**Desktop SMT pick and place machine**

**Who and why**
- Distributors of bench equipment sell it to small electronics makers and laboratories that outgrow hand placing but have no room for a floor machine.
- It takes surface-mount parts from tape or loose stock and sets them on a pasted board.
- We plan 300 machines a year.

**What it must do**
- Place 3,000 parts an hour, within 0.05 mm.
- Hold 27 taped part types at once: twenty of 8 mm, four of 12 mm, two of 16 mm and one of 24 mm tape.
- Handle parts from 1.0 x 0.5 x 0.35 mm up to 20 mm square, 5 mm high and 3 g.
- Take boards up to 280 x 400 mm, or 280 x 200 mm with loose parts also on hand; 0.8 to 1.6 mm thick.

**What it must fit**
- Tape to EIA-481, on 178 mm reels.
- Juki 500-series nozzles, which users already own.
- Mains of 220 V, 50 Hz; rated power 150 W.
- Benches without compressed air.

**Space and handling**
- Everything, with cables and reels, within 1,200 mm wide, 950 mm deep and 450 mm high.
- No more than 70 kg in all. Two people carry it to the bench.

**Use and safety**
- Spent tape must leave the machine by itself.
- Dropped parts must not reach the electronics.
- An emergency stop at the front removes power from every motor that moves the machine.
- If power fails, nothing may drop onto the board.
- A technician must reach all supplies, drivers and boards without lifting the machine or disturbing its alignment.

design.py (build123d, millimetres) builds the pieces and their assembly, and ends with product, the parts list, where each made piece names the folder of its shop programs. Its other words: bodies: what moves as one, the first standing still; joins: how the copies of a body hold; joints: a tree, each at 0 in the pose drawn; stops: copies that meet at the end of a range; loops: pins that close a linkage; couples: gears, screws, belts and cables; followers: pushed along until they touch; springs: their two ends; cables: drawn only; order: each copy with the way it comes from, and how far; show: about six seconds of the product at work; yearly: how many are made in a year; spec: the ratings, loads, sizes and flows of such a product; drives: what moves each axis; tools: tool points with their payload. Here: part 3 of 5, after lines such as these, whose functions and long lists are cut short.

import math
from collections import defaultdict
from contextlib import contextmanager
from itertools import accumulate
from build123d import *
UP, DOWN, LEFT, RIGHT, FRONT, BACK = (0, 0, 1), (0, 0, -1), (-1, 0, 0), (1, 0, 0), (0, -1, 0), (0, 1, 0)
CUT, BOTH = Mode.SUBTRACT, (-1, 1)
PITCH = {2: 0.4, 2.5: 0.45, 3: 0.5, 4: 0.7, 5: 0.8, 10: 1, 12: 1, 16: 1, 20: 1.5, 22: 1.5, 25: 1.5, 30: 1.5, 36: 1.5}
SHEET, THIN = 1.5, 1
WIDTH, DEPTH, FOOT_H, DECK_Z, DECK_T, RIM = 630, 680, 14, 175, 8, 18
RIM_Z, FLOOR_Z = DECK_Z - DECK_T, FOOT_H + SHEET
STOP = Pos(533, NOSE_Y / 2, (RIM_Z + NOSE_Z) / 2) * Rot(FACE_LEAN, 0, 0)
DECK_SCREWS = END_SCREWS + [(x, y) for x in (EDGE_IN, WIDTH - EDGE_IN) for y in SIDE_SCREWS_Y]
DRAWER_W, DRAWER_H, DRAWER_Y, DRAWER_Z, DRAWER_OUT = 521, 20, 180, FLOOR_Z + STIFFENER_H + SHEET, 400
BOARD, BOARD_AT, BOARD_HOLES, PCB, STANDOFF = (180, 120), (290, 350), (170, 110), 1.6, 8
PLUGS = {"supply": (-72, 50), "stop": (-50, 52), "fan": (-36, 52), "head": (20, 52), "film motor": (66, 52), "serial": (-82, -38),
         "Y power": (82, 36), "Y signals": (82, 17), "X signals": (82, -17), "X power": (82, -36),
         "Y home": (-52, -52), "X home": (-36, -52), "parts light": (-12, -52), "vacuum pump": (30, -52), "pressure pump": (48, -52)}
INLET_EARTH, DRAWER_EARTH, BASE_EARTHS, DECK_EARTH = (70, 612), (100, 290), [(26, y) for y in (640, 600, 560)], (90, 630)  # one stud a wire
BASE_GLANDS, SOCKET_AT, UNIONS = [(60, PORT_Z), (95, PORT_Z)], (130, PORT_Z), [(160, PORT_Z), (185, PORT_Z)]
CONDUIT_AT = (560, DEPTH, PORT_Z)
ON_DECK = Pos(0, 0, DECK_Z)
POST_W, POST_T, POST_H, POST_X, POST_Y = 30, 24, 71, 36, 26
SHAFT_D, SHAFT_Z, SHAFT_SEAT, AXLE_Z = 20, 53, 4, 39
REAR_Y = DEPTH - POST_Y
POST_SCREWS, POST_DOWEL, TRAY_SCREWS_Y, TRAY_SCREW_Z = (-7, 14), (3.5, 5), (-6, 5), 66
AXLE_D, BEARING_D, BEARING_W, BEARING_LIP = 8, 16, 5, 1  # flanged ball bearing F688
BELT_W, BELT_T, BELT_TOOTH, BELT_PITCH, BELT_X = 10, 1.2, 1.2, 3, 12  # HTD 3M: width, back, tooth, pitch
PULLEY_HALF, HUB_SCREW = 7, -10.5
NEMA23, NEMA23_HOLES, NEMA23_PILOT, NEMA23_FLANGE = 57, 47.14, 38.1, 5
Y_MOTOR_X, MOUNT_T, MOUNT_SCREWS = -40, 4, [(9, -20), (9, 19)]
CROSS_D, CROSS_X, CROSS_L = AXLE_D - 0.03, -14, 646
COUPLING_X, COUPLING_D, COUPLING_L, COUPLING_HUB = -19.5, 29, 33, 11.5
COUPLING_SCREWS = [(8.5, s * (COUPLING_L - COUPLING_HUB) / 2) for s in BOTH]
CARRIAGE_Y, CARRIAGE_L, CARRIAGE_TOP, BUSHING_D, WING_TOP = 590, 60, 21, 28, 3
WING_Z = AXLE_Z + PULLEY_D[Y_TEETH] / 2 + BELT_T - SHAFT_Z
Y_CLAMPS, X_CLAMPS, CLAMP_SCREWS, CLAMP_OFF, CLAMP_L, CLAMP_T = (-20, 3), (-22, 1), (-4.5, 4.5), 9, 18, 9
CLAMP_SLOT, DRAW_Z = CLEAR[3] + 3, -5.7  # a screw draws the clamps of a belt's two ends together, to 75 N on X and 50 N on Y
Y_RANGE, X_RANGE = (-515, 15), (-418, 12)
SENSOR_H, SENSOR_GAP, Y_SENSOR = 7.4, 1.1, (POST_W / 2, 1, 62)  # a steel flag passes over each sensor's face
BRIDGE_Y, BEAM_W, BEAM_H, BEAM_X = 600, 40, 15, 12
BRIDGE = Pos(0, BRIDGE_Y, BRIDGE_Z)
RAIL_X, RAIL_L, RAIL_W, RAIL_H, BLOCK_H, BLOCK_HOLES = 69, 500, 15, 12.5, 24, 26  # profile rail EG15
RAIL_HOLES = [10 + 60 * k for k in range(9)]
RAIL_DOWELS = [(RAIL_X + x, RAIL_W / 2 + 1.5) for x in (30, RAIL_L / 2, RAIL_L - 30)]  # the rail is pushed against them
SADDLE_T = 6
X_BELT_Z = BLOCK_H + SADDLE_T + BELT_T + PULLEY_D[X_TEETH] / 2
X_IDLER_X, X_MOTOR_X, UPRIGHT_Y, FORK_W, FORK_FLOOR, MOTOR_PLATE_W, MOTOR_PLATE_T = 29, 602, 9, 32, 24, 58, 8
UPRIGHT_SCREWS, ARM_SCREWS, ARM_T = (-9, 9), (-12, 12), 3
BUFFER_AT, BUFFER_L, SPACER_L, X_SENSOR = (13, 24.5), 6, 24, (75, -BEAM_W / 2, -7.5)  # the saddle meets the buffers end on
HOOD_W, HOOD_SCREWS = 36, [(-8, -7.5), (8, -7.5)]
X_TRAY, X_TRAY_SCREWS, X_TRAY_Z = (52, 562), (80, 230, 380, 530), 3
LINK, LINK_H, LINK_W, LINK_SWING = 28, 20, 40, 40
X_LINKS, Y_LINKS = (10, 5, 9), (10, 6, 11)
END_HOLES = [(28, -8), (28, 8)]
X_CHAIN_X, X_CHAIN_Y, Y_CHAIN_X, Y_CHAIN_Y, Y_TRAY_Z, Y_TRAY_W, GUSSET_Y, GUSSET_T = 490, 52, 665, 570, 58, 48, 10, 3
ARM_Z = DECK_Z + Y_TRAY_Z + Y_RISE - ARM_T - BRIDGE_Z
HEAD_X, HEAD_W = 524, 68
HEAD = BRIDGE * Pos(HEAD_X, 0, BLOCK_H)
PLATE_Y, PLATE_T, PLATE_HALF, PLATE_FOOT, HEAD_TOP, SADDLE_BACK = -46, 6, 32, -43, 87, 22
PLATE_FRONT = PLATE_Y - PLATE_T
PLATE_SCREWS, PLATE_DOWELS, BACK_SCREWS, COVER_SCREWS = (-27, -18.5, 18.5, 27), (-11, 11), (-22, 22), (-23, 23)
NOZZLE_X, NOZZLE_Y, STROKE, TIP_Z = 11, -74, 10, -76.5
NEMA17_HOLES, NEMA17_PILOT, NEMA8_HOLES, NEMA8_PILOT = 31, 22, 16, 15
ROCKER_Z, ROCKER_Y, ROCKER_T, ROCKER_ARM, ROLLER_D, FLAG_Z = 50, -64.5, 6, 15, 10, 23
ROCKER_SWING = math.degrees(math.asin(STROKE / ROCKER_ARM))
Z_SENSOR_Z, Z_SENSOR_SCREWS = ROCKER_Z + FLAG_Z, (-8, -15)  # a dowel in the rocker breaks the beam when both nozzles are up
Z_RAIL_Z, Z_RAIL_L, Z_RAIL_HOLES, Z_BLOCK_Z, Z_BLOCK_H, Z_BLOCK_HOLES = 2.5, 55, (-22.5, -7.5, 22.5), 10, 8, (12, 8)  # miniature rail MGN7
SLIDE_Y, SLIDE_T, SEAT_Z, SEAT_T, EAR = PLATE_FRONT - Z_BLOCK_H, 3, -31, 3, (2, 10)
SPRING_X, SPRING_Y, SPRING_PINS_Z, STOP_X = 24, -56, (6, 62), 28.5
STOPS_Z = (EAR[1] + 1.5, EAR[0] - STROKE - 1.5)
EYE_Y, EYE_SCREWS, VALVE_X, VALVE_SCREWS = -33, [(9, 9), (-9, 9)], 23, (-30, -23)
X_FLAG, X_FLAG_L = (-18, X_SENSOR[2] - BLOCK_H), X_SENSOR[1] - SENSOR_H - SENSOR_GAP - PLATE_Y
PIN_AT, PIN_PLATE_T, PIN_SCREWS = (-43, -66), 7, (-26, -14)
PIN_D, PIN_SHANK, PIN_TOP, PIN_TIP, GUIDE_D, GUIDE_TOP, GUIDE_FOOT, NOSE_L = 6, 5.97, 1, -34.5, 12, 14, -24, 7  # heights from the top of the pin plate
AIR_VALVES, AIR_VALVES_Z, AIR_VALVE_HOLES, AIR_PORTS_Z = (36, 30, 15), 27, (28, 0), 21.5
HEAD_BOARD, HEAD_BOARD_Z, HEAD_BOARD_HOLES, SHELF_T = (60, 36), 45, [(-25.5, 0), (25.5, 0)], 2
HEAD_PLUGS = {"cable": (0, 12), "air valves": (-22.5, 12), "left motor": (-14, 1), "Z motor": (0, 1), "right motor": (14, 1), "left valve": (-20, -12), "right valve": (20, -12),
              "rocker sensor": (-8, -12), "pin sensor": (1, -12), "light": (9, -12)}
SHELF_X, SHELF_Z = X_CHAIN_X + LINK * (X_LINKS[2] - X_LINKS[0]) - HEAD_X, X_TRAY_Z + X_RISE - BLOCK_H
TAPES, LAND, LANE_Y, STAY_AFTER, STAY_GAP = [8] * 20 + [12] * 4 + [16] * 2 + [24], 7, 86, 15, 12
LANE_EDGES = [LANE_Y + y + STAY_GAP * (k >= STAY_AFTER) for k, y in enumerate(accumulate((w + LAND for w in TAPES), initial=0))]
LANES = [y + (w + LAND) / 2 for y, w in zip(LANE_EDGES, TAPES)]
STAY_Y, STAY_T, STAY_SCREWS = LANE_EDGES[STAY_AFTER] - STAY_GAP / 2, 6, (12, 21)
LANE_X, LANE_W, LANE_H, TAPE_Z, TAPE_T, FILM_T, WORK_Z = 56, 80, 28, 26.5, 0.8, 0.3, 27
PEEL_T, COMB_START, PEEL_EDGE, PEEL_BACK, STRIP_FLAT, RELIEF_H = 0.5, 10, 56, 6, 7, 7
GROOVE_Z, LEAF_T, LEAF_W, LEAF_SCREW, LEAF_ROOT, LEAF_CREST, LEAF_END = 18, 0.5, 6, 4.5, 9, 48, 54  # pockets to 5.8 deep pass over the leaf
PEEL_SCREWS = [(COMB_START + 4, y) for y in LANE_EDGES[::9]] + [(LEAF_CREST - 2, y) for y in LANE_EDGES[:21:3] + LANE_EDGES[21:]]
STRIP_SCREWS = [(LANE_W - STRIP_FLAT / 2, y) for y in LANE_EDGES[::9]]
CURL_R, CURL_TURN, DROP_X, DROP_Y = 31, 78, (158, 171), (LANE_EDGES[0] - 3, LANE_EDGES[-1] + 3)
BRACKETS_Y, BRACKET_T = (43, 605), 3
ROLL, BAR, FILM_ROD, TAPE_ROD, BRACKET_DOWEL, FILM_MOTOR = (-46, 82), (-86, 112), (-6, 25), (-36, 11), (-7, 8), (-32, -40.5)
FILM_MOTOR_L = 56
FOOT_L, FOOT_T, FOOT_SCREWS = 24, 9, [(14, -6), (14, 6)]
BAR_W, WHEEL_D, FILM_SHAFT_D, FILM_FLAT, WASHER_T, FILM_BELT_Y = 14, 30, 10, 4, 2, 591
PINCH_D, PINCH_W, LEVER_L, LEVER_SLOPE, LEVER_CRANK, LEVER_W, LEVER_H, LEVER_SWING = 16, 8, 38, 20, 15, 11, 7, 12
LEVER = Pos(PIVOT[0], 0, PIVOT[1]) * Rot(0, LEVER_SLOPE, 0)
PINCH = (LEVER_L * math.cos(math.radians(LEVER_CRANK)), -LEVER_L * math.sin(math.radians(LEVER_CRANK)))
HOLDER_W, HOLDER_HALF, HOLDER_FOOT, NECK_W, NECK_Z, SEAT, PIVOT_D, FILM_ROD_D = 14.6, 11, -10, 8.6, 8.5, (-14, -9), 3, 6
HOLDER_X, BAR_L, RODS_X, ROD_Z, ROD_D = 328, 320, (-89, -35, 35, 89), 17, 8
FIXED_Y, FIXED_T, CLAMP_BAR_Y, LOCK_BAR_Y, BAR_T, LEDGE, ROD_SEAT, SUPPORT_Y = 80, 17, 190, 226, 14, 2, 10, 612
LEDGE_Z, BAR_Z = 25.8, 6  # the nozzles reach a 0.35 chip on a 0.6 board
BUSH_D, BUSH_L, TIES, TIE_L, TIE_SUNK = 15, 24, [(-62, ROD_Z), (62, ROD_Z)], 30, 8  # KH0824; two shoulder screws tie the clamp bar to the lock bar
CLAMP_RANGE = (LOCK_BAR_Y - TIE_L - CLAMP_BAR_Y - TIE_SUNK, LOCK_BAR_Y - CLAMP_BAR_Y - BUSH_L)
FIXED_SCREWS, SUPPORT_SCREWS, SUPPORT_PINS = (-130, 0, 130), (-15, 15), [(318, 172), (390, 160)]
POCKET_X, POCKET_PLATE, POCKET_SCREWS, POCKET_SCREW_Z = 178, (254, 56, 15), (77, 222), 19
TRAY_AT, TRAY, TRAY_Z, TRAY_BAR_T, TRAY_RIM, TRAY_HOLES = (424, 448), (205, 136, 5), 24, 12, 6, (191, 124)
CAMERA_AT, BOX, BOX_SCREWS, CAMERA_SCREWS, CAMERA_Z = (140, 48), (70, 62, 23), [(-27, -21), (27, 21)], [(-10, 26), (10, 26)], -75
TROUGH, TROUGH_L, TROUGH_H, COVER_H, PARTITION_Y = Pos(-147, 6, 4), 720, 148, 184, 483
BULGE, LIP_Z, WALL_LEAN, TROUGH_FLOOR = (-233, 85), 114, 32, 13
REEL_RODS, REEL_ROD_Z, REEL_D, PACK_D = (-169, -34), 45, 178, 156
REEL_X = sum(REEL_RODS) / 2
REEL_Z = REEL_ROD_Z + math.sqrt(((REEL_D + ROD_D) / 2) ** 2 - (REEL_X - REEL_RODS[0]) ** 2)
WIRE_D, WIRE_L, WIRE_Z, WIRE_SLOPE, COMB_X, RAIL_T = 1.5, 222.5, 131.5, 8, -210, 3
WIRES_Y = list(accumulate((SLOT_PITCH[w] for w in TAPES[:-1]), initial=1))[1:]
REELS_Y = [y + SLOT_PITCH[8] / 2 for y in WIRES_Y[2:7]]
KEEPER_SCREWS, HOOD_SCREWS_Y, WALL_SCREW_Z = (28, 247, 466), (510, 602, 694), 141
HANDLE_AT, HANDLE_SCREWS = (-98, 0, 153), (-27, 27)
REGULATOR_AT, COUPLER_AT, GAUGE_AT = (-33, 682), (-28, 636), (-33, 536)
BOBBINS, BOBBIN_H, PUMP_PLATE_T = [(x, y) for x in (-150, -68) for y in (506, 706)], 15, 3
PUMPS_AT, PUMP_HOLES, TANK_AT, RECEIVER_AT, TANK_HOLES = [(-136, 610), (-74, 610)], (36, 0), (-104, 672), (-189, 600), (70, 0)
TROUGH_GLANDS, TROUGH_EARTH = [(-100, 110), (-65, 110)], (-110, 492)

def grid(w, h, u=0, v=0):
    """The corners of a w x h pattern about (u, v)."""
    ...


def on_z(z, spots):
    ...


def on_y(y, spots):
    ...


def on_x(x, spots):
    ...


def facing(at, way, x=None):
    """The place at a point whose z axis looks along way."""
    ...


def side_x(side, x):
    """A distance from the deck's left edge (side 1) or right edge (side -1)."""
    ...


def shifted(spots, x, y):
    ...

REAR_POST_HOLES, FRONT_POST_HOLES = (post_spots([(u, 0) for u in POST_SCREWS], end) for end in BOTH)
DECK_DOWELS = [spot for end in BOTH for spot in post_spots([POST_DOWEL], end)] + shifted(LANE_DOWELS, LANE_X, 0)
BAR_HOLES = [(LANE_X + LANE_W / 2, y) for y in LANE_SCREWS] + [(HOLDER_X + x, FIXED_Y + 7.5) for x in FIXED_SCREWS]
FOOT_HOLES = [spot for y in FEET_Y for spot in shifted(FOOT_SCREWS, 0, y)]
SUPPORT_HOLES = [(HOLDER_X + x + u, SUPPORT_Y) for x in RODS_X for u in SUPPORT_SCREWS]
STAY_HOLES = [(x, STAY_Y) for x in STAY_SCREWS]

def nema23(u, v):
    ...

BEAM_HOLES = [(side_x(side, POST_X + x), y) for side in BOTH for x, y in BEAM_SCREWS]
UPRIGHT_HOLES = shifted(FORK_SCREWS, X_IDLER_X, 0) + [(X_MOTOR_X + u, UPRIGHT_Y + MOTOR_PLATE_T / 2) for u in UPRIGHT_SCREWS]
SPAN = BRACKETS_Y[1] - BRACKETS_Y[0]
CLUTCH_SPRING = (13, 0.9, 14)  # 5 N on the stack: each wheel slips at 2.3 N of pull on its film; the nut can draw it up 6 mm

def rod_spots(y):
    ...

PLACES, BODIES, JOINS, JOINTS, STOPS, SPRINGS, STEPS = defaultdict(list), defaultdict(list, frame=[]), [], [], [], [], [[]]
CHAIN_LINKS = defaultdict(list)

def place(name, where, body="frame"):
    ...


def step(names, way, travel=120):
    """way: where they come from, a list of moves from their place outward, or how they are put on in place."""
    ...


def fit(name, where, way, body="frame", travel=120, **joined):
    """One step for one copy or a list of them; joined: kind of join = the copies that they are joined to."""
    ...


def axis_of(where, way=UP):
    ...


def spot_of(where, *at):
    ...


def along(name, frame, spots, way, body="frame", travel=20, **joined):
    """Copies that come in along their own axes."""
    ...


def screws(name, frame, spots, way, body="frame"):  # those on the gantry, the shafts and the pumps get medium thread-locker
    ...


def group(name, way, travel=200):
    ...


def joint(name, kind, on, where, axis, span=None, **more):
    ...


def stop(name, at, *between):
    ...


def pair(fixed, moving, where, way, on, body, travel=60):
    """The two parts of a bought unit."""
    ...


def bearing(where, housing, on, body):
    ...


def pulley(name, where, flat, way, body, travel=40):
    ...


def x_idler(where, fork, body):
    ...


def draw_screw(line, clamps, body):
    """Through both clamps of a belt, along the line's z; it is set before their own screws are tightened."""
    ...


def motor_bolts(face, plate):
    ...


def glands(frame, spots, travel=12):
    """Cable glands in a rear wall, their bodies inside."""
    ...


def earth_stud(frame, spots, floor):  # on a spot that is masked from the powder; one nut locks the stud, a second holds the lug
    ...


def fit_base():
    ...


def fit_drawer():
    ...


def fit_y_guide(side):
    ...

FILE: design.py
def fit_board_holder():
    middle, low, high = ON_DECK * Pos(HOLDER_X, 0, 0), FIXED_Y + FIXED_T - CLAMP_BAR_Y, TRAY_AT[1] - TRAY[1] / 2 - TRAY_RIM - LOCK_BAR_Y - BAR_T
    with group("board holder", UP):
        fixed = fit("Fixed bar", middle * Pos(0, FIXED_Y, 0), UP)
        rods = along("Holder rod", middle, rod_spots(FIXED_Y + FIXED_T - ROD_SEAT), BACK)
        with group("clamp", BACK, 460):
            clamp = fit("Clamp bar", middle * Pos(0, CLAMP_BAR_Y, 0), UP, "board clamp")
            bushes = along("Slide bush", middle, rod_spots(CLAMP_BAR_Y + BUSH_L), FRONT, "board clamp", 30, press=clamp)
            for (x, z), spring in zip(TIES, along("Board spring", middle, on_y(CLAMP_BAR_Y + BAR_T, TIES), BACK, "board width")):
                SPRINGS.append({"copy": spring, "from": ["board clamp", spot_of(middle, x, CLAMP_BAR_Y + BAR_T, z)], "to": ["board width", spot_of(middle, x, LOCK_BAR_Y, z)]})
            lock = fit("Lock bar", middle * Pos(0, LOCK_BAR_Y, 0), BACK, "board width")
            ties = along("Shoulder screw", middle, on_y(LOCK_BAR_Y - TIE_L, TIES), FRONT, "board width", 50)
        locks = {}
        for x, name in zip(RODS_X[::3], ("left lock", "right lock")):
            top = middle * Pos(x, LOCK_BAR_Y + BAR_T / 2, ROD_Z + ROD_D / 2 + 6)
            locks[name] = fit("Set screw M4x6", top, UP, name, 8)
            joint(name, "screw", "board width", top, UP, (0, 9 * 360), pitch=PITCH[4], comes_out=True)
        fit("Rod support", [middle * Pos(x, SUPPORT_Y, 0) for x in RODS_X], BACK)
        screws("Cap screw M4x10", middle, [(x, SUPPORT_Y, ROD_Z + ROD_D / 2 + 10) for x in RODS_X], UP)  # their tips hold the rods
        pockets = ON_DECK * Pos(POCKET_X, FIXED_Y, 0)
        fit("Pocket plate", pockets, FRONT)
        screws("Cap screw M4x40", pockets, [(x, 24 - POCKET_PLATE[1], POCKET_SCREW_Z) for x in POCKET_SCREWS], FRONT)
    screws("Cap screw M3x12", ON_DECK, on_z(6, SUPPORT_HOLES), UP)
    joint("board width", "slide", "frame", middle * Pos(RODS_X[0], LOCK_BAR_Y, ROD_Z), BACK, (low, high), holds_by=[locks["left lock"], rods[0]], after=dict.fromkeys(locks, 180))
    joint("board clamp", "slide", "board width", middle * Pos(RODS_X[0], CLAMP_BAR_Y, ROD_Z), BACK, CLAMP_RANGE)
    stop("board clamp", CLAMP_RANGE[0], clamp, ties[0])
    stop("board clamp", CLAMP_RANGE[1], bushes[0], lock)
    stop("board width", low, clamp, fixed)
    stop("board width", high, lock, "Front tray bar-1")  # boards to 231; with the tray and its bars off it runs on to the rod supports, for boards to 463


def fit_deck():
    with group("deck", UP, 300):
        deck = fit("Deck", ON_DECK, UP)
        along("Dowel 4x12", ON_DECK, on_z(-6, DECK_DOWELS), UP, press=deck)
        rings = fit_y_guide(1) + fit_y_guide(-1)
        screws("Cap screw M5x16", ON_DECK, on_z(-DECK_T, REAR_POST_HOLES + FRONT_POST_HOLES), DOWN)
        lanes = ON_DECK * Pos(LANE_X, 0, 0)
        fit("Lane block", lanes, UP)
        fit("Tape spring", [lanes * Pos(0, y, GROOVE_Z) for y in LANES[:-1]], UP)
        fit("Short tape spring", lanes * Pos(0, LANES[-1], GROOVE_Z), UP)
        screws("Button screw M3x6", lanes, [(LEAF_SCREW, y, GROOVE_Z + LEAF_T) for y in LANES], UP)
        fit("Peel comb", lanes * Pos(0, 0, LANE_H), UP)
        fit("Hold down strip", lanes * Pos(0, 0, LANE_H), UP)
        screws("Button screw M3x6", lanes, on_z(LANE_H + PEEL_T, PEEL_SCREWS + STRIP_SCREWS), UP)
        fit_board_holder()
        camera = ON_DECK * Pos(*CAMERA_AT, 0)
        box = fit("Light box", camera, UP)
        light = fit("Parts ring light", camera * Pos(0, 0, BOX[2] - 9), UP, glue=box)
        fit("Camera window", camera * Pos(0, 0, BOX[2] - 2), UP, glue=light)  # keeps dropped parts out of the deck's hole
        screws("Cap screw M4x16", ON_DECK, on_z(-DECK_T, BAR_HOLES + shifted(BOX_SCREWS, *CAMERA_AT)), DOWN)
        for name, z in (("Toothed washer M4", 0), ("Earth lug", 0.9), ("Toothed washer M4", 1.7)):  # the first bites through the anodising
            along(name, ON_DECK, on_z(-DECK_T - z, [DECK_EARTH]), DOWN)
        screws("Button screw M4x10", ON_DECK, on_z(-DECK_T - 2.6, [DECK_EARTH]), DOWN)
        fit("Camera bracket", camera, DOWN)
        screws("Button screw M4x8", camera, on_z(-DECK_T - SHEET, CAMERA_SCREWS), DOWN)
        fit("Parts camera", camera * Pos(0, 0, CAMERA_Z), FRONT)
        screws("Button screw M3x6", camera, on_y(15 + SHEET, grid(0, 20, 0, CAMERA_Z)), BACK)
        fit("Cheek seal", [Pos(DROP_X[0] - 3, y, RIM_Z) for y in (DROP_Y[0] - SHEET / 2, DROP_Y[1] + SHEET / 2)], DOWN, glue=deck)
        fit("Chute seal", Pos(DROP_X[0] - 1.5, DROP_Y[0] + SHEET / 2, RIM_Z) * Rot(0, 0, 90), DOWN, glue=deck)
    screws("Countersunk screw M4x12", ON_DECK, on_z(0, DECK_SCREWS), UP)
    tray = ON_DECK * Pos(*TRAY_AT, 0)
    for name, (x, y) in zip(("Front tray bar", "Rear tray bar"), grid(0, TRAY_HOLES[1])):
        fit(name, tray * Pos(x, y, 0), UP)
    fit("Chip tray", tray * Pos(0, 0, TRAY_Z), UP)
    screws("Countersunk screw M4x35", tray, on_z(TRAY_Z + TRAY[2], grid(*TRAY_HOLES)), UP)
    return rings


def across(spot, y, way=BACK):
    """A place on one of the take-up's axes."""
    return ON_DECK * facing((spot[0], y, spot[1]), way)


def fit_levers():
    """Each lever has its own pivot; it is built on its holder, which then slides onto the bar."""
    fit("Lever bar", across(BAR, BRACKETS_Y[0]), UP)
    for k, y in enumerate(LANES, 1):
        at, arm = ON_DECK * Pos(BAR[0], y, BAR[1]), f"lever {k}"
        pivot = at * LEVER
        axle = pivot * Pos(PINCH[0], 0, PINCH[1])
        with group(f"lever set {k}", BACK, BRACKETS_Y[1] + 10 - y):
            holder = fit("Lever holder", at, UP)
            spring = fit("Lever spring", pivot * Pos(SEAT[0], 0, SEAT[1]), axis_of(LEVER), travel=15)
            with group(arm, axis_of(LEVER), 30):
                lever = fit("Film lever", pivot, UP, arm)
                fit("Pinch wheel", axle * facing((0, -PINCH_W / 2 - 0.4, 0), BACK), RIGHT, f"pinch wheel {k}", 20)
                fit("Wheel rivet", axle * facing((0, LEVER_W / 2, 0), BACK), BACK, arm, 20)  # its second head is spun on after fitting, and drawn as set
            along("Dowel 3x12", pivot, [(0, 6, 0)], FRONT, press=holder)
        joint(arm, "hinge", "frame", pivot, FRONT, (0, LEVER_SWING))
        joint(f"pinch wheel {k}", "hinge", arm, axle, BACK)
        stop(arm, 0, f"Pinch wheel-{k}", WHEELS[k - 1])
        stop(arm, LEVER_SWING, lever, holder)
        SPRINGS.append({"copy": spring, "from": ["frame", spot_of(pivot, SEAT[0], 0, SEAT[1])], "to": [arm, spot_of(pivot, SEAT[0], 0, LEVER_H - THIN)]})
    screws("Set screw M3x5", ON_DECK, [(BAR[0], y, BAR[1] - BAR_W / 2 - 5) for y in LANES], DOWN)


WHEELS = [f"Film wheel {w}-{TAPES[:k + 1].count(w)}" for k, w in enumerate(TAPES)]


def fit_film_bracket(name, end, y, shaft):
    """end: 1 front, -1 rear."""
    out, outside = (0, -end, 0), y - end * BRACKET_T
    with group(name + " bracket", out, 40):
        plate = fit(name + " film bracket", ON_DECK * Pos(0, min(y, outside), 0), UP)
        JOINS.append([bearing(across(ROLL, y + end * BEARING_LIP, (0, end, 0)), plate, "frame", "film"), shaft, "press"])
        foot = fit(name + " bracket foot", ON_DECK * Pos(0, y + end * FOOT_L / 2, 0), (0, end, 0))
        fit("Dowel 4x10", across(BRACKET_DOWEL, outside, (0, end, 0)), out, travel=15, press=foot)
        screws("Button screw M5x10", ON_DECK, on_y(outside, [FILM_ROD]), out)
    screws("Button screw M5x12", ON_DECK, on_y(outside, [BAR]), out)

def fit_take_up():
    (front, rear), half = BRACKETS_Y, WASHER_T / 2

    def stack(name, y):  # the wheels turn with the shaft by friction and slip one by one; they stand in its body
        return fit(name, across(ROLL, y), BACK, "film", rear + 10 - y)

    with group("take-up", LEFT):
        fit_levers()
        with group("wheel stack", RIGHT, 60):
            shaft = fit("Film shaft", across(ROLL, front), UP, "film")
            for k, (y, w) in enumerate(zip(LANE_EDGES, TAPES)):
                if k == STAY_AFTER:
                    stack("Friction washer", y - STAY_GAP - half)
                    stack("Stay ring", y - STAY_GAP + half)
                    fit("Middle stay", ON_DECK * Pos(0, STAY_Y, 0), BACK, travel=320)
                stack("Friction washer", y - half)
                stack(f"Film wheel {w}", y + half)
            stack("Friction washer", LANE_EDGES[-1] - half)
            stack("Shaft collar", LANE_EDGES[-1] + half + 5)  # set so that the ring stands in the middle of the stay; the nut then moves only the spring
            screws("Set screw M3x5", PLACES["Shaft collar"][0], [(FILM_FLAT + 5, 0, 0)], RIGHT, "film")
            pulley("Film pulley", across(ROLL, FILM_BELT_Y), FILM_FLAT, BACK, "film")
            seats = [across(ROLL, LANE_Y - half - v, FRONT) for v in (0, CLUTCH_SPRING[2])]
            SPRINGS.append({"copy": fit("Clutch spring", seats[0], FRONT, "film", 60), "from": ["film", spot_of(seats[0])], "to": ["film", spot_of(seats[1])]})
            fit("Clutch nut", seats[1], FRONT, "film", 60)
            screws("Set screw M3x8", seats[1], [(FILM_SHAFT_D / 2 + 8, 0, 5)], RIGHT, "film")
        fit("Film rod", across(FILM_ROD, front + FOOT_L - 5.8), FRONT, travel=300)
        fit_film_bracket("Front", 1, front, shaft)
        # The endless belt is hung on its pulley while the rear end is open, and the tape rod passes through it
        fit("Film belt", ON_DECK * facing((FILM_MOTOR[0], FILM_BELT_Y, FILM_MOTOR[1]), BACK, (ROLL[0] - FILM_MOTOR[0], 0, ROLL[1] - FILM_MOTOR[1])), "threaded")
        fit("Tape rod", across(TAPE_ROD, front), BACK, travel=SPAN + 10)
        fit_film_bracket("Rear", -1, rear, shaft)
        for y, out in ((front - BRACKET_T, FRONT), (rear + BRACKET_T, BACK)):
            screws("Button screw M5x12", ON_DECK, on_y(y, [TAPE_ROD]), out)
        along("Washer M4", ON_DECK, on_y(front - 4, [ROLL]), FRONT, "film")
        screws("Button screw M4x8", ON_DECK, on_y(front - 4.8, [ROLL]), FRONT, "film")
        face = across(FILM_MOTOR, rear + BRACKET_T, FRONT)
        with group("film motor", BACK, 40):
            pair("Film motor", "Film motor rotor", face, UP, "frame", "film rotor")
            pulley("Film motor pulley", across(FILM_MOTOR, FILM_BELT_Y, FRONT), 6.35 / 2 - 0.5, FRONT, "film rotor")
        motor_bolts(face, BRACKET_T)
    screws("Cap screw M4x16", ON_DECK, on_z(FOOT_T, FOOT_HOLES), UP)
    screws("Cap screw M3x16", ON_DECK, on_z(FOOT_T, STAY_HOLES), UP)
    joint("film", "hinge", "frame", across(ROLL, front), FRONT)
    joint("film rotor", "hinge", "frame", face, FRONT)


def home_sensor(where, body):
    fit("Home sensor", where, axis_of(where), body, 10)
    screws("Button screw M3x12", where, [(0, 0, SENSOR_H)], UP, body)


def fit_y_drive(rings):
    axis = ON_DECK * facing((0, REAR_Y, AXLE_Z), RIGHT)
    shaft = fit("Cross shaft", axis * Pos(0, 0, CROSS_X), RIGHT, "cross shaft", 660, glue=rings)  # slid through all four bearings, with retaining compound
    for side in (1, -1):
        seat = ON_DECK * facing((side_x(side, BELT_X), REAR_Y, AXLE_Z), (side, 0, 0))
        fit("Shim", seat * Pos(0, 0, PULLEY_HALF), (-side, 0, 0), "cross shaft", 45)
        pulley("Y pulley", seat, AXLE_D / 2 - 0.5, (-side, 0, 0), "cross shaft", 45)
    coupling, face, mount = axis * Pos(0, 0, COUPLING_X), axis * Pos(0, 0, Y_MOTOR_X), ON_DECK * Pos(0, REAR_Y, 0)
    hubs = fit("Coupling", coupling, LEFT, "cross shaft", clamp=shaft)
    fit("Y motor mount", mount, LEFT)
    screws("Cap screw M4x10", mount, on_z(MOUNT_T, MOUNT_SCREWS), UP)
    JOINS.append([hubs, pair("Y motor", "Y motor rotor", face, LEFT, "frame", "cross shaft")[1], "clamp"])
    screws("Cap screw M3x12", coupling, on_y(-4, COUPLING_SCREWS), FRONT, "cross shaft")
    motor_bolts(face, MOUNT_T)
    home_sensor(mount * Pos(POST_X, 0, 0) * facing(Y_SENSOR, RIGHT, FRONT), "frame")
    for side in (1, -1):
        x = side_x(side, BELT_X)
        fit("Y belt", ON_DECK * facing((x, POST_Y, AXLE_Z), RIGHT, BACK), "threaded")
        for y in Y_CLAMPS:
            clamp, spots = ON_DECK * Pos(x, CARRIAGE_Y + y, SHAFT_Z + WING_Z) * Rot(0, 0, 90 - 90 * side), [(-CLAMP_OFF, v) for v in CLAMP_SCREWS]
            fit("Y belt clamp", clamp, [(0, 0, -3), (-25 * side, 0, 0)], "y")
            along("Washer M3", clamp, on_z(WING_TOP - WING_Z, spots), UP, "y")
            screws("Cap screw M3x12", clamp, on_z(WING_TOP - WING_Z + 0.5, spots), UP, "y")
        draw_screw(ON_DECK * facing((x, CARRIAGE_Y, SHAFT_Z + WING_Z + DRAW_Z), BACK), Y_CLAMPS, "y")
    outer = WIDTH - POST_X + POST_W / 2
    with group("Y chain tray", RIGHT):
        tray = fit("Y chain tray", ON_DECK * Pos(Y_CHAIN_X, 0, Y_TRAY_Z), UP)
        fit("Tray keel", ON_DECK * Pos(Y_CHAIN_X, 0, Y_TRAY_Z), DOWN, weld=tray)  # TIG stitches
        fit("Front tray gusset", ON_DECK * Pos(outer, POST_Y, 0), FRONT, weld=tray, travel=5)  # TIG
        fit("Rear tray gusset", ON_DECK * Pos(outer, REAR_Y, 0), BACK, weld=tray, travel=5)
    screws("Button screw M3x35", ON_DECK, [(outer - POST_W, y + end * v, TRAY_SCREW_Z) for end, y in ((1, POST_Y), (-1, REAR_Y)) for v in TRAY_SCREWS_Y], LEFT)
    joint("cross shaft", "hinge", "frame", axis, RIGHT)


def fit_bridge():
    rail, block_at = BRIDGE * Pos(RAIL_X, 0, 0), BRIDGE * Pos(HEAD_X, 0, 0)
    with group("bridge", UP):
        beam = fit("Beam", BRIDGE, UP, "y")
        along("Dowel 3x10", BRIDGE, on_z(-7, RAIL_DOWELS), UP, "y", press=beam)
        step([place("X rail", rail, "y"), place("X block", block_at, "x"), *[place("X block seal", block_at * Pos(s * 24, 0, 0), "x") for s in BOTH]], UP)
        for row in (RAIL_HOLES[:6], RAIL_HOLES[6:]):
            screws("Cap screw M3x16", rail, [(x, 0, RAIL_H - 4.5) for x in row], UP, "y")
        STEPS[-1][-1]["aside"] = {name: [-150, 0, 0] for name in BODIES["x"]}
        fork = fit("Idler post", BRIDGE * Pos(X_IDLER_X, 0, 0), UP, "y")
        fit("X motor plate", BRIDGE * Pos(X_MOTOR_X, UPRIGHT_Y, 0), UP, "y")
        screws("Cap screw M4x20", BRIDGE, on_z(5 - BEAM_H, UPRIGHT_HOLES), DOWN, "y")
        along("Buffer spacer", BRIDGE, on_x(X_IDLER_X + FORK_W / 2, [BUFFER_AT]), RIGHT, "y", 8)
        for x, way in ((X_IDLER_X + FORK_W / 2 + SPACER_L, RIGHT), (X_MOTOR_X - MOTOR_PLATE_W / 2, LEFT)):
            along("X buffer", BRIDGE, on_x(x, [BUFFER_AT]), way, "y", 8)
        fit("X chain tray", BRIDGE, BACK, "y")
        screws("Button screw M3x6", BRIDGE, [(x, BEAM_W / 2 + SHEET, -8.5) for x in X_TRAY_SCREWS], BACK, "y")
        home_sensor(BRIDGE * facing(X_SENSOR, FRONT), "y")
    screws("Cap screw M4x16", BRIDGE, on_z(-5, BEAM_HOLES), UP, "y")
    start = BRIDGE * facing((X_IDLER_X, 0, X_BELT_Z), BACK)
    x_idler(start, fork, "x idler")
    face = BRIDGE * facing((X_MOTOR_X, UPRIGHT_Y + MOTOR_PLATE_T, X_BELT_Z), FRONT)
    with group("X motor", BACK):
        pair("X motor", "X motor rotor", face, UP, "y", "x rotor")
        pulley("X pulley", BRIDGE * facing((X_MOTOR_X, 0, X_BELT_Z), FRONT), AXLE_D / 2 - 0.5, FRONT, "x rotor")
    screws("Cap screw M4x12", face, on_z(-NEMA23_FLANGE, nema23(0, 0)), DOWN, "y")
    arm = BRIDGE * Pos(X_MOTOR_X, UPRIGHT_Y, ARM_Z)
    fit("Chain arm", arm, UP, "y")
    screws("Cap screw M4x10", arm, [(u, MOTOR_PLATE_T / 2, ARM_T) for u in ARM_SCREWS], UP, "y")
    joint("x rotor", "hinge", "y", face, BACK)
    return start


def fit_nozzle(side):
    hand = "left" if side < 0 else "right"
    lift, turn, x = hand + " z", hand + " nozzle", side * NOZZLE_X
    rail = HEAD * facing((x, PLATE_FRONT, Z_RAIL_Z), FRONT, UP)
    step([place("Z rail", rail, "x"), place("Z block", rail * Pos(Z_BLOCK_Z - Z_RAIL_Z, 0, 0), lift)], FRONT)
    screws("Cap screw M2x8", rail, [(z, 0, 2.5) for z in Z_RAIL_HOLES], UP, "x")
    pins = along("Dowel 3x16", HEAD, [(side * STOP_X, PLATE_Y - 1, z) for z in STOPS_Z], FRONT, "x", press="Head plate-1")
    along("Spring anchor 2x12", HEAD, [(side * SPRING_X, PLATE_Y - 1, SPRING_PINS_Z[1])], FRONT, "x", press="Head plate-1")
    ends = [spot_of(HEAD, side * SPRING_X, SPRING_Y, z) for z in (SPRING_PINS_Z[0] + 1, SPRING_PINS_Z[1] - 1)]
    SPRINGS.append({"copy": fit("Z spring", Pos(*ends[0]), (side, 0, 0), "x", 30), "from": [lift, ends[0]], "to": ["x", ends[1]]})
    face, tip = HEAD * facing((x, NOZZLE_Y, SEAT_Z), DOWN), HEAD * Pos(x, NOZZLE_Y, TIP_Z)
    with group(lift, FRONT):
        slide = fit(hand.title() + " Z slide", HEAD * Pos(0, SLIDE_Y, 0), UP, lift)
        along("Spring anchor 2x10", HEAD, [(side * SPRING_X, SLIDE_Y - SLIDE_T, SPRING_PINS_Z[0])], BACK, lift, press=slide)
        pair("Nozzle motor", "Nozzle motor rotor", face, UP, lift, turn, 100)
        screws("Cap screw M2x5", face, on_z(SEAT_T, grid(NEMA8_HOLES, NEMA8_HOLES)), UP, lift)
        holder = fit("Nozzle holder", tip, DOWN, turn)
        screws("Set screw M3x3", tip, [(5.5, 0, 36)], RIGHT, turn)
        nozzle, _ = pair("Nozzle", "Nozzle collar", tip, DOWN, turn, turn)
        JOINS.append([nozzle, holder, "snap"])
    screws("Cap screw M2x5", HEAD, on_y(SLIDE_Y - SLIDE_T, grid(*Z_BLOCK_HOLES, x, Z_BLOCK_Z)), FRONT, lift)
    fit("Vacuum swivel", HEAD * Pos(x, NOZZLE_Y, SEAT_Z + 32), UP, turn, 12)  # its upper half stays with the hose; drawn as one
    joint(lift, "slide", "x", rail, DOWN, (0, STROKE))
    joint(turn, "hinge", lift, tip, UP, (-180, 180))
    stop(lift, 0, slide, pins[0])
    stop(lift, STROKE, slide, pins[1])


def fit_head(belt):
    eye, rocker_at = HEAD * Pos(0, EYE_Y, SADDLE_T), HEAD * Pos(0, ROCKER_Y, ROCKER_Z)
    with group("head", UP):
        saddle = fit("Saddle", HEAD, UP, "x")
        along("Dowel 3x10", HEAD, [(u, PLATE_Y + 5.5, SADDLE_T / 2) for u in PLATE_DOWELS], FRONT, "x", press=saddle)
        camera = fit("Board camera", eye, UP, "x")
        fit("Vacuum valve", [HEAD * Pos(s * VALVE_X, 0, SADDLE_T) for s in BOTH], UP, "x")
        screws("Cap screw M2.5x10", HEAD, on_z(0, shifted(EYE_SCREWS, 0, EYE_Y) + [(s * VALVE_X, y) for s in BOTH for y in VALVE_SCREWS]), DOWN, "x")
        fit("Board ring light", eye * Pos(0, 0, -54), DOWN, "x", glue=camera)
    screws("Countersunk screw M4x10", HEAD, on_z(SADDLE_T, grid(BLOCK_HOLES, BLOCK_HOLES)), UP, "x")
    fit("X belt", belt, "threaded", "y")
    for x in X_CLAMPS:
        clamp = HEAD * facing((x, 0, SADDLE_T), DOWN, FRONT)
        fit("X belt clamp", clamp, [(0, 0, 3), (0, 30, 0)], "x")
        screws("Button screw M3x14", clamp, [(-CLAMP_OFF, y, -CLAMP_T) for y in CLAMP_SCREWS], DOWN, "x")
    draw_screw(HEAD * facing((0, 0, SADDLE_T - DRAW_Z), RIGHT, BACK), X_CLAMPS, "x")
    with group("head plate", FRONT):
        fit("Head plate", HEAD * Pos(0, PLATE_FRONT, 0), UP, "x")
        along("X flag", HEAD, on_y(PLATE_Y, [X_FLAG]), BACK, "x")
        screws("Button screw M3x10", HEAD, on_y(PLATE_FRONT, [X_FLAG]), FRONT, "x")
        face = HEAD * facing((0, PLATE_Y, ROCKER_Z), FRONT, DOWN)
        pair("Z motor", "Z motor rotor", face, BACK, "x", "rocker")
        screws("Button screw M3x10", face, on_z(PLATE_T, grid(NEMA17_HOLES, NEMA17_HOLES)), UP, "x")
        sensor = HEAD * facing((0, PLATE_FRONT, Z_SENSOR_Z), FRONT)
        fit("Rocker sensor", sensor, FRONT, "x", 15)
        screws("Button screw M3x6", sensor, [(u, 0, 2) for u in Z_SENSOR_SCREWS], UP, "x")
        joint("rocker", "hinge", "x", face, BACK, (-ROCKER_SWING, ROCKER_SWING))
        with group("rocker", FRONT, 30):
            rocker = fit("Rocker", rocker_at, UP, "rocker")
            along("Dowel 3x12", rocker_at, [(0, -ROCKER_T, FLAG_Z)], BACK, "rocker", press=rocker)
            for side, name in ((-1, "left roller"), (1, "right roller")):
                stud = rocker_at * facing((side * ROCKER_ARM, 0, 0), BACK)
                fit("Washer M3", stud, BACK, "rocker", 10)
                pair("Roller inner ring", "Roller outer ring", stud * Pos(0, 0, 0.5), BACK, "rocker", name, 10)
                screws("Button screw M3x10", stud, [(0, 0, 4.5)], UP, "rocker")
                joint(name, "hinge", "rocker", stud, BACK)
        screws("Set screw M3x5", rocker_at, [(0, -ROCKER_T / 2, -7)], DOWN, "rocker")
        foot = HEAD * Pos(0, 0, PLATE_FOOT)
        plate = fit("Pin plate", foot, DOWN, "x")
        screws("Cap screw M3x12", foot, [(u, PLATE_Y - PLATE_T / 2, -PIN_PLATE_T) for u in PIN_SCREWS], DOWN, "x")
        fit("Pin guide", foot * Pos(*PIN_AT, 0), UP, "x", 40, press=plate)
        pair("Pin cylinder", "Pin cylinder rod", foot * Pos(*PIN_AT, GUIDE_TOP), UP, "x", "drag pin")
        fit("Drag pin", foot * Pos(*PIN_AT, 0), DOWN, "drag pin")
        joint("drag pin", "slide", "x", foot * Pos(*PIN_AT, 0), DOWN, (0, STROKE))
    screws("Cap screw M3x8", HEAD, [(u, PLATE_FRONT + 3.5, SADDLE_T / 2) for u in PLATE_SCREWS], FRONT, "x")
    for side in BOTH:
        fit_nozzle(side)
    back = SADDLE_BACK + SHELF_T
    with group("chain shelf", UP):
        shelf = fit("Chain shelf", HEAD, UP, "x")
        fit("Standoff M3x8", [HEAD * facing(s, FRONT) for s in on_y(back, shifted(HEAD_BOARD_HOLES, 0, HEAD_BOARD_Z))], BACK, "x", 12, press=shelf)
        along("Clinch nut M3", HEAD, on_z(SHELF_Z - SHELF_T, shifted(END_HOLES, SHELF_X, X_CHAIN_Y)), DOWN, "x", press=shelf)
        along("Air valves", HEAD, [(0, back, AIR_VALVES_Z)], BACK, "x")
        screws("Button screw M3x6", HEAD, on_y(SADDLE_BACK, grid(*AIR_VALVE_HOLES, 0, AIR_VALVES_Z)), FRONT, "x")
        board = HEAD * facing((0, back - STANDOFF, HEAD_BOARD_Z), FRONT)
        fit("Head board", board, FRONT, "x")
        screws("Button screw M3x6", board, on_z(PCB, HEAD_BOARD_HOLES), UP, "x")
    screws("Cap screw M3x8", HEAD, [(u, back, SADDLE_T / 2) for u in BACK_SCREWS], BACK, "x")


def fit_chain_end(start, on):
    """start: the fixed end's pin, with x toward the bend."""
    end = fit("Chain fixed end", start, UP, on, 30)
    screws("Button screw M3x6", start, [(-u, v, 2 - LINK_H / 2) for u, v in END_HOLES], UP, on)
    along("Nut M3", start, [(-u, v, -SHEET - LINK_H / 2) for u, v in END_HOLES], DOWN, on, 6)
    return end


def fit_chain(axis, start, end, links, on):
    lower, bend, upper = links
    at, pins = start, []
    for k in range(lower + bend - 1 + upper):
        angle = 180 / bend * (lower <= k < lower + bend)
        pins.append((at * Rot(0, -angle, 0), angle))
        at = pins[-1][0] * Pos(LINK, 0, 0)
    fit("Chain moving end", at, UP, axis, 30)
    screws("Button screw M3x6", at, [(u, v, LINK_H / 2 - 2) for u, v in END_HOLES], DOWN, axis)
    for k, (pin, angle) in enumerate(pins):
        if k:
            joint(f"{axis} link {k}", "hinge", on, pin, axis_of(start, FRONT), (-angle - 2 * (k > 1), LINK_SWING - angle), limp=True)
            on = f"{axis} link {k}"
        fit("Chain link", pin, "opened", on, snap=[] if k else end)  # the first link never leaves its tray and has no hinge
        CHAIN_LINKS[axis].append((on, pin))
    return {"between": [on, axis], "at": spot_of(at), "axis": list(axis_of(start, FRONT))}


def fit_covers():
    for side, hand in ((1, "Left"), (-1, "Right")):
        end, out = BRIDGE * Pos(side_x(side, BEAM_X), 0, 0), (-side, 0, 0)
        with group(hand + " hood", UP if side > 0 else FRONT):
            hood = fit(hand + " hood", end, UP, "y")
            fit(hand + " hood end", end, out, "y", weld=hood)  # TIG, ground flush
        screws("Button screw M3x6", end, on_x(-side * THIN, HOOD_SCREWS), out, "y")
    with group("head cover", UP):
        cover = fit("Head cover", HEAD, UP, "x")
        for s in BOTH:
            fit("Head cover side", HEAD * Pos(s * (HEAD_W - THIN) / 2, 0, 0), (s, 0, 0), "x", weld=cover)  # TIG, ground flush
    screws("Button screw M3x6", HEAD, [(u, PLATE_Y - PLATE_T / 2, HEAD_TOP) for u in COVER_SCREWS], UP, "x")


def fit_trough():
    with group("trough", LEFT):
        tub = fit("Trough body", TROUGH, UP)
        along("Clinch nut M3", TROUGH, [(-SHEET, y, WALL_SCREW_Z) for y in HOOD_SCREWS_Y], LEFT, press=tub)
        wall = fit("Partition", TROUGH * Pos(0, PARTITION_Y, 0), BACK, travel=260, weld=tub)  # TIG stitches
        front = fit("Trough front", TROUGH, FRONT, weld=tub)
        fit("Trough back", TROUGH * Pos(0, TROUGH_L - SHEET, 0), BACK, weld=tub)
        fit("Wire comb", TROUGH * Pos(COMB_X, 0, 0), UP, weld=[wall, front])
        fit("Trough foot", [TROUGH * Pos(x, y, 0) for x in (-192, -22) for y in (40, TROUGH_L - 40)], DOWN, glue=tub)
        fit("Reel rod", [TROUGH * facing((x, SHEET, REEL_ROD_Z), BACK) for x in REEL_RODS], UP, travel=160)
        for y, way in ((0, FRONT), (PARTITION_Y + SHEET, BACK)):
            screws("Button screw M4x10", TROUGH, [(x, y, REEL_ROD_Z) for x in REEL_RODS], way)
        fit("Wire rail", TROUGH * Pos(-SHEET, 0, 0), UP)
        slope = axis_of(Rot(0, -WIRE_SLOPE, 0), RIGHT)
        fit("Divider wire", [TROUGH * facing((-0.2, y, WIRE_Z), slope, BACK) * Pos(0, 0, -WIRE_L) for y in WIRES_Y], slope, travel=230)
        fit("Wire keeper", TROUGH, RIGHT)
        screws("Button screw M3x6", TROUGH, [(SHEET, y, WALL_SCREW_Z) for y in KEEPER_SCREWS], RIGHT)
        handle = TROUGH * Pos(*HANDLE_AT)
        grip = step([place("Handle plate", handle), place("Handle bail", handle * Pos(0, -4, 13), "handle")], FRONT)
        screws("Button screw M3x6", handle, [(u, -1.2, 0) for u in HANDLE_SCREWS], FRONT)
        along("Nut M3", handle, [(u, SHEET, 0) for u in HANDLE_SCREWS], BACK, travel=6)
        joint("handle", "hinge", "frame", handle * Pos(0, -4, 13), LEFT, (0, 90), holds_by="hand")
        stop("handle", 0, *grip)
        earth_stud(TROUGH, [TROUGH_EARTH], TROUGH_FLOOR + SHEET)
        plate = TROUGH * Pos(0, 0, TROUGH_FLOOR + SHEET + BOBBIN_H)
        with group("pumps", UP):
            fit("Pump plate", plate, UP)
            along("Pump mount", plate, on_z(0, BOBBINS), DOWN)
            screws("Button screw M4x8", plate, on_z(PUMP_PLATE_T, BOBBINS), UP)
            for name, at, span in (("Vacuum pump", PUMPS_AT[0], PUMP_HOLES), ("Pressure pump", PUMPS_AT[1], PUMP_HOLES), ("Vacuum tank", TANK_AT, TANK_HOLES)):
                fit(name, plate * Pos(*at, PUMP_PLATE_T), UP)
                screws("Button screw M4x8", plate, on_z(0, grid(*span, *at)), DOWN)
            receiver = plate * Pos(*RECEIVER_AT, 0) * Rot(0, 0, 90)
            fit("Air receiver", receiver * Pos(0, 0, PUMP_PLATE_T), UP)
            screws("Button screw M4x8", receiver, on_z(0, grid(*TANK_HOLES)), DOWN)
        along("Nut M4", TROUGH, on_z(TROUGH_FLOOR, BOBBINS), DOWN)
        glands(TROUGH * Pos(0, TROUGH_L - SHEET, 0), TROUGH_GLANDS)
        with group("pump cover", UP):
            cover = fit("Pump cover", TROUGH, UP)
            fit("Pump cover front", TROUGH * Pos(0, PARTITION_Y + SHEET, 0), FRONT, weld=cover)  # TIG, ground flush
            fit("Regulator", TROUGH * Pos(*REGULATOR_AT, COVER_H - SHEET), DOWN)
            along("Regulator nut", TROUGH, on_z(COVER_H, [REGULATOR_AT]), UP, travel=50)
            for name, at in (("Air coupler", COUPLER_AT), ("Gauge", GAUGE_AT)):
                along(name, TROUGH, on_z(COVER_H, [at]), UP, travel=40)
                along(name + " nut", TROUGH, on_z(COVER_H - SHEET, [at]), DOWN, travel=40)
        screws("Button screw M3x6", TROUGH, [(SHEET, y, WALL_SCREW_Z) for y in HOOD_SCREWS_Y], RIGHT)
    along("Trough plug", Pos(), on_y(DEPTH + 3, [SOCKET_AT]), BACK)


def load_work():
    reels = fit("Reel", [TROUGH * facing((REEL_X, y, REEL_Z), FRONT) for y in REELS_Y], UP, travel=200, rests=["Reel rod-1", "Reel rod-2"])
    for k, reel in enumerate(reels):
        tape = fit(f"Tape {k + 1}", ON_DECK, "threaded", linked=reel)
        fit("Cover film", ON_DECK * Pos(0, LANES[k], 0), "threaded", glue=tape)  # heat-sealed to the tape, and drawn only as far as its wheel
    for k, at in enumerate(SUPPORT_PINS, 1):
        fit("Support pin", ON_DECK * Pos(*at, 0), UP, f"support pin {k}")
        joint(f"support pin {k}", "slide", "frame", ON_DECK * Pos(*at, 0), UP, (0, 40), loose=True)
    board = ON_DECK * Pos(HOLDER_X - BAR_L / 2, FIXED_Y + FIXED_T - LEDGE, LEDGE_Z)
    fit("Work board", board, UP, "work board")
    joint("work board", "slide", "frame", board, UP, (0, 40), loose=True)


joint("y", "slide", "frame", ON_DECK * Pos(POST_X, CARRIAGE_Y, SHAFT_Z), BACK, Y_RANGE)
joint("x", "slide", "y", BRIDGE * Pos(HEAD_X, 0, RAIL_H / 2), RIGHT, X_RANGE)
fit_base()
CROSS_RINGS = fit_deck()
fit_take_up()
fit_y_drive(CROSS_RINGS)
X_CHAIN = BRIDGE * Pos(X_CHAIN_X, X_CHAIN_Y, X_TRAY_Z + LINK_H / 2) * Rot(0, 0, 180)
Y_CHAIN = ON_DECK * Pos(Y_CHAIN_X, Y_CHAIN_Y, Y_TRAY_Z + LINK_H / 2) * Rot(0, 0, -90)
X_BLOCK = fit_bridge()
X_CHAIN_END = fit_chain_end(X_CHAIN, "y")
fit_head(X_BLOCK)
fit_covers()
LOOPS = [fit_chain("x", X_CHAIN, X_CHAIN_END, X_LINKS, "y"), fit_chain("y", Y_CHAIN, fit_chain_end(Y_CHAIN, "frame"), Y_LINKS, "frame")]
fit_drawer()
fit_trough()
load_work()


# Cables and hoses

def via(body, frame, *points):
    """Points of a cable on one body: (x, y, z) or (x, y, z, direction)."""
    return [(body, Vector(spot_of(frame, *p[:3])), Vector(axis_of(frame, p[3])) if len(p) > 3 else None) for p in points]


def still(*points):
    return via("frame", Pos(), *points)


def cable(d, finish, *runs):
    points = [p for run in runs for p in run]
    ways = [way or (points[min(k + 1, len(points) - 1)][1] - points[max(k - 1, 0)][1]).normalized() for k, (_, _, way) in enumerate(points)]
    return {"d": d, "finish": finish, "through": [[body, list(spot), list(way)] for (body, spot, _), way in zip(points, ways)]}


def plug(name, way=UP):
    """On the motion board."""
    x, y = PLUGS[name]
    return still((BOARD_AT[0] + x, BOARD_AT[1] + y, DRAWER_Z - SHEET + STANDOFF + PCB, way))


def head_plug(name, way=FRONT):
    x, z = HEAD_PLUGS[name]
    return via("x", HEAD, (x, SADDLE_BACK + SHELF_T - STANDOFF - PCB, HEAD_BOARD_Z + z, way))


def rear_exit(spot, u=0):
    """Through the base's rear wall."""
    return still((spot[0] + u, DEPTH - 30, spot[1], BACK), (spot[0] + u, DEPTH + 10, spot[1], BACK))


def rear_port(spot, y, way):
    """At a socket or hose union in the base's rear wall."""
    return still((spot[0], DEPTH + y, spot[1], way))


def lug(at, floor, way, frame=Pos()):
    """A wire leaves its earth lug along way."""
    return via("frame", frame, (at[0] + 4.5 * way[0], at[1] + 4.5 * way[1], floor + 4.5, way))


def reverse(run):
    return [(body, spot, way and -way) for body, spot, way in run[::-1]]


def trough_entry(k, u, reach):
    x, z = TROUGH_GLANDS[k]
    return still((60, DEPTH + reach, 105, LEFT), (-150, DEPTH + reach, 100, LEFT)) + via("frame", TROUGH, (x + u, TROUGH_L + 8, z, FRONT), (x + u, TROUGH_L - 23, z, FRONT))


def in_trough(*points):
    return via("frame", TROUGH, *points)


def conduit(u=0, v=0):
    x, y, z = CONDUIT_AT
    return still((x + u, y + 14, z + v, BACK), (x + 16 + u, y + 58 - v, z + 54, (0.3, 0, 0.95)), (Y_CHAIN_X - 30 - u, y + 28 - v, 238 - v),
                 (Y_CHAIN_X - u, y - 35, DECK_Z + Y_TRAY_Z + 10.5 - v, FRONT))


def in_chain(axis, off):
    return [p for body, pin in CHAIN_LINKS[axis] for p in via(body, pin, (LINK / 2, off, 0, RIGHT))]


def to_bridge(off, u, v):
    """Out of the base by the conduit, and through the Y chain."""
    top = ARM_Z + ARM_T + LINK_H / 2
    return (still((CONDUIT_AT[0] + u, DEPTH - 25, CONDUIT_AT[2] + v, BACK)) + conduit(u, v) + in_chain("y", off)
            + via("y", BRIDGE, (Y_CHAIN_X + off, 38, top, BACK), (Y_CHAIN_X - 35, 73 + off, top, LEFT)))


def to_shelf(off, u, v):
    """On through the X chain, to its end on the head."""
    return (to_bridge(off, u, v) + via("y", BRIDGE, (590, 66 + off, 78, LEFT), (561, 58 + off, 46, DOWN), (X_CHAIN_X + 38, X_CHAIN_Y + off, X_TRAY_Z + LINK_H / 2, LEFT))
            + in_chain("x", -off) + via("x", HEAD, (-24, X_CHAIN_Y + off, SHELF_Z + LINK_H / 2, RIGHT)))


def under_cover(x):
    return via("x", HEAD, (x, 24, SHELF_Z + 4.4, FRONT), (x, 12, SHELF_Z + 4.4, FRONT))


def air_port(x):
    return via("x", HEAD, (x, SADDLE_BACK + SHELF_T, AIR_PORTS_Z, FRONT))


BLACK, GREY, HOSE, EARTH = "black rubber", "grey plastic", "#3a8fe0 plastic", "#7fb800 plastic"
# Every lead to the drawer is tied near the base's rear wall, and folds as the drawer comes out. The ties and the small plugs are left out
CABLES = [
    cable(6, GREY, still((100, 636, 74, FRONT), (107, 598, 86), (112, 575, 61, DOWN))),  # live, neutral and earth, inlet to 24 V supply
    cable(6, GREY, still((100, 505, 61, UP), (100, 480, 86, FRONT), (100, 420, 86, FRONT), (100, 395, 61, DOWN))),  # live, neutral and earth on to the 12 V supply
    cable(2.5, EARTH, lug(INLET_EARTH, DRAWER_Z, RIGHT), still((86, 621, 43), (88, 636, 48, BACK))),  # earth, the inlet's own stud to the inlet
    cable(2.5, EARTH, lug(DRAWER_EARTH, DRAWER_Z, LEFT), still((72, 310, 62), (68, 560, 70, BACK), (42, 632, 62), (42, 640, 34, DOWN)), reverse(lug(BASE_EARTHS[0], FLOOR_Z, RIGHT))),  # earth, drawer to base
    cable(2.5, EARTH, lug(BASE_EARTHS[1], FLOOR_Z, BACK), still((26, 618, 40, UP), (30, 626, 130), (60, 630, 162), (85.5, 630, 165.7, RIGHT))),  # earth, base to deck
    cable(2.5, EARTH, lug(BASE_EARTHS[2], FLOOR_Z, BACK), still((22, 578, 40, UP), (40, 590, 130), (110, 625, 146)), rear_port(SOCKET_AT, -11, BACK)),  # earth, base to the trough's socket
    cable(5, BLACK, still((270, 500, 61, UP), (250, 465, 86), (222, 420, 78)), plug("supply", DOWN)),  # 24 V and 0 V to the motion board
    cable(4, BLACK, still((160, 411, 46, BACK), (200, 450, 46, RIGHT), (290, 455, 46, RIGHT), (320, 490, 48, BACK), (320, 548, 50, BACK))),  # 12 V and 0 V to the computer
    cable(4, GREY, plug("serial"), still((240, 350, 85), (335, 470, 70), (345, 548, 50, BACK))),  # serial line
    cable(4, BLACK, still((375, 548, 50, FRONT), (360, 420, 90), (270, 365, 124), (150, 410, 112), (80, 545, 112), (28, 510, 84, FRONT), (28, 170, 64, FRONT), (110, 70, 50),
                          (*CAMERA_AT, DECK_Z + CAMERA_Z - 20, UP))),  # USB, parts camera
    cable(3, BLACK, plug("parts light"), still((230, 350, 98), (85, 535, 102), (38, 500, 94, FRONT), (38, 170, 94, FRONT), (150, 100, 104), (172, 56, 130), (158, 48, 152), (149.5, 48, 166, UP),
                                               (149.5, 48, 176, UP), (156, 48, 189))),  # parts ring light
    cable(5, GREY, plug("stop"), still((290, 420, 88), (470, 395, 112), (540, 560, 90), (602, 515, 84, FRONT), (602, 180, 76, FRONT), (545, 70, 66)), via("frame", STOP, (0, 0, -54, UP))),  # four cores, both stop contacts
    cable(2.5, BLACK, plug("fan"), still((245, 470, 72), (228, 610, 70), (225, DEPTH - 15, 62, BACK))),  # fan
    *[cable(d, GREY, plug(f"Y {what}"), still((384, y, 85), (418, y, 65, DOWN))) for d, what, y in ((5, "power", 386), (4, "signals", 367))],  # Y driver
    *[cable(d, GREY, plug(f"X {what}"), still((400, y, 84, RIGHT), (480, y, 86, RIGHT), (503, y, 65, DOWN))) for d, what, y in ((5, "power", 314), (4, "signals", 333))],  # X driver
    cable(8, BLACK, still((440, 409, 49, BACK), (400, 490, 104), (140, 570, 116)), rear_exit(BASE_GLANDS[0]),
          still((20, 728, 140, LEFT), (-85, 690, 150), (-110, REAR_Y, 185.5, UP))),  # Y motor and encoder, two leads drawn as one

    cable(5, BLACK, plug("film motor"), still((320, 455, 108), (150, 590, 126)), rear_exit(BASE_GLANDS[1], -3), still((50, 726, 112, LEFT), (-24, 702, 118),
          (FILM_MOTOR[0], BRACKETS_Y[1] + BRACKET_T + FILM_MOTOR_L, 125, FRONT))),  # film motor
    cable(3, BLACK, plug("Y home"), still((215, 380, 108), (165, 590, 118)), rear_exit(BASE_GLANDS[1], 3), still((90, 712, 160), (58, 685, 230), (55, 661, 237, FRONT))),  # Y home sensor
    *[cable(3, BLACK, plug(pump), still((290 + u, 400, 116), (185 + u, 590, 118)), rear_port(SOCKET_AT, -11, BACK)) for pump, u in (("vacuum pump", 0), ("pressure pump", 8))],  # pumps to the socket
    cable(7, BLACK, rear_port(SOCKET_AT, 38, BACK), trough_entry(0, 0, 110)),  # the trough's lead: two cores for each pump, and earth
    *[cable(3, BLACK, in_trough((TROUGH_GLANDS[0][0], TROUGH_L - 23, TROUGH_GLANDS[0][1], FRONT), (x, y + 25, 110, FRONT))) for x, y in PUMPS_AT],  # on to the pumps
    cable(2.5, EARTH, in_trough((TROUGH_GLANDS[0][0], TROUGH_L - 23, TROUGH_GLANDS[0][1], FRONT), (-105, 650, 132), (-105, 540, 132), (-100, 491, 100, DOWN), (-94, 491, 30, DOWN)),
          reverse(lug(TROUGH_EARTH, TROUGH_FLOOR + SHEET, RIGHT, TROUGH))),  # on to the trough's stud
    cable(6, HOSE, in_trough((-136, 620, 136.5, UP), (-136, 646, 162, BACK), (-136, 672, 136, DOWN), (-136, 672, 80.5, DOWN))),  # vacuum pump to tank
    cable(6, HOSE, in_trough((-74, 620, 136.5, UP), (-102, 605, 166, LEFT), (-150, 585, 162), (-186, 565, 115), (RECEIVER_AT[0], 562, 80.5, DOWN))),  # pressure pump to receiver
    cable(6, HOSE, in_trough((RECEIVER_AT[0], 680, 80.5, UP), (-174, 686, 135), (-115, 688, 160), (-53, 682, 162, RIGHT))),  # receiver to regulator
    cable(4, HOSE, in_trough((-28, 662, 150, FRONT), (*COUPLER_AT, COVER_H - 16, UP))),  # regulator to coupler
    cable(4, HOSE, in_trough((-36, 662, 143, FRONT), (-33, 565, 140, FRONT), (*GAUGE_AT, COVER_H - 22, UP))),  # regulator to gauge
    cable(6, HOSE, rear_port(UNIONS[0], 14, BACK), still((140, 745, 122)), trough_entry(1, 3.2, 120), in_trough((-48, 678, 115), (-36, 680, 137.5, UP))),  # air from the regulator
    cable(6, HOSE, rear_port(UNIONS[1], 14, BACK), still((158, 755, 122)), trough_entry(1, -3.2, 130), in_trough((-72, 672, 80.5, DOWN))),  # vacuum from the tank
    cable(20, BLACK, conduit()),  # conduit round all that goes to the bridge
    cable(6, BLACK, still((525, 409, 49, BACK), (560, 520, 104)), to_bridge(-12.5, 5, 0), via("y", BRIDGE, (606, 82, 64, DOWN))),  # X motor and encoder, as one
    cable(2.5, BLACK, plug("X home"), still((330, 370, 108), (540, 560, 116)), to_bridge(-7.5, 3, -5),
          via("y", BRIDGE, (585, 45, 76), (568, 30, 30, DOWN), (555, 28, -6, LEFT), (130, 28, -6, LEFT), (100, 27, -19, LEFT), (85, 0, -19, FRONT), (72, -24, -19), (62, -25, -13, UP), (69, -24, -7.5, RIGHT))),  # X home sensor
    cable(7.5, GREY, plug("head"), still((350, 440, 96), (530, 570, 120)), to_shelf(-2, -2.5, 3), under_cover(0)[:1]),  # 28 cores to the head; the sheath ends on the shelf
    cable(1.5, GREY, under_cover(0)[:1], via("x", HEAD, (0, 4, SHELF_Z + 4.4, FRONT), (0, -2.2, 63.2, DOWN), (0, 4, 57, BACK)), head_plug("cable", BACK)),  # its cores, laid flat, into their plug
    cable(4, BLACK, still((400, 548, 50, FRONT), (420, 440, 76), (500, 440, 100), (545, 580, 114)), to_shelf(4, -1, -5), under_cover(18),
          via("x", HEAD, (19, -7, 50, DOWN), (8, -8, 29), (4, -21, 20, FRONT))),  # USB, board camera
    cable(4, HOSE, rear_port(UNIONS[0], -16, FRONT), still((200, 622, 142, RIGHT), (520, 618, 140, RIGHT)), to_shelf(8.5, -5.5, -2.5),
          via("x", HEAD, (-7, X_CHAIN_Y + 8.5, 58, DOWN), (-7, SADDLE_BACK + SHELF_T + AIR_VALVES[2], 34, FRONT))),  # air to the valves on the head
    cable(4, HOSE, rear_port(UNIONS[1], -16, FRONT), still((215, 632, 148, RIGHT), (525, 624, 148, RIGHT)), to_shelf(13, 3, 5.5), under_cover(24),
          via("x", HEAD, (25, -16, 60), (VALVE_X + 2, -27, 40, DOWN), (VALVE_X + 2, -27, 24, DOWN))),  # vacuum to the head
    cable(3, HOSE, via("x", HEAD, (VALVE_X, -18, 10, BACK), (0, -7, 18, LEFT), (-VALVE_X, -18, 10, FRONT))),  # vacuum from valve to valve
    cable(4, HOSE, air_port(-8.5), via("x", HEAD, (-12, 13, 23.6), (-22, 4, 28.5), (-29, -14, 28.5), (-29, -32, 28), (-34, -43, 23), (-42, -55, 14), (*PIN_AT, PLATE_FOOT + GUIDE_TOP + 24, DOWN))),  # air to the drag pin
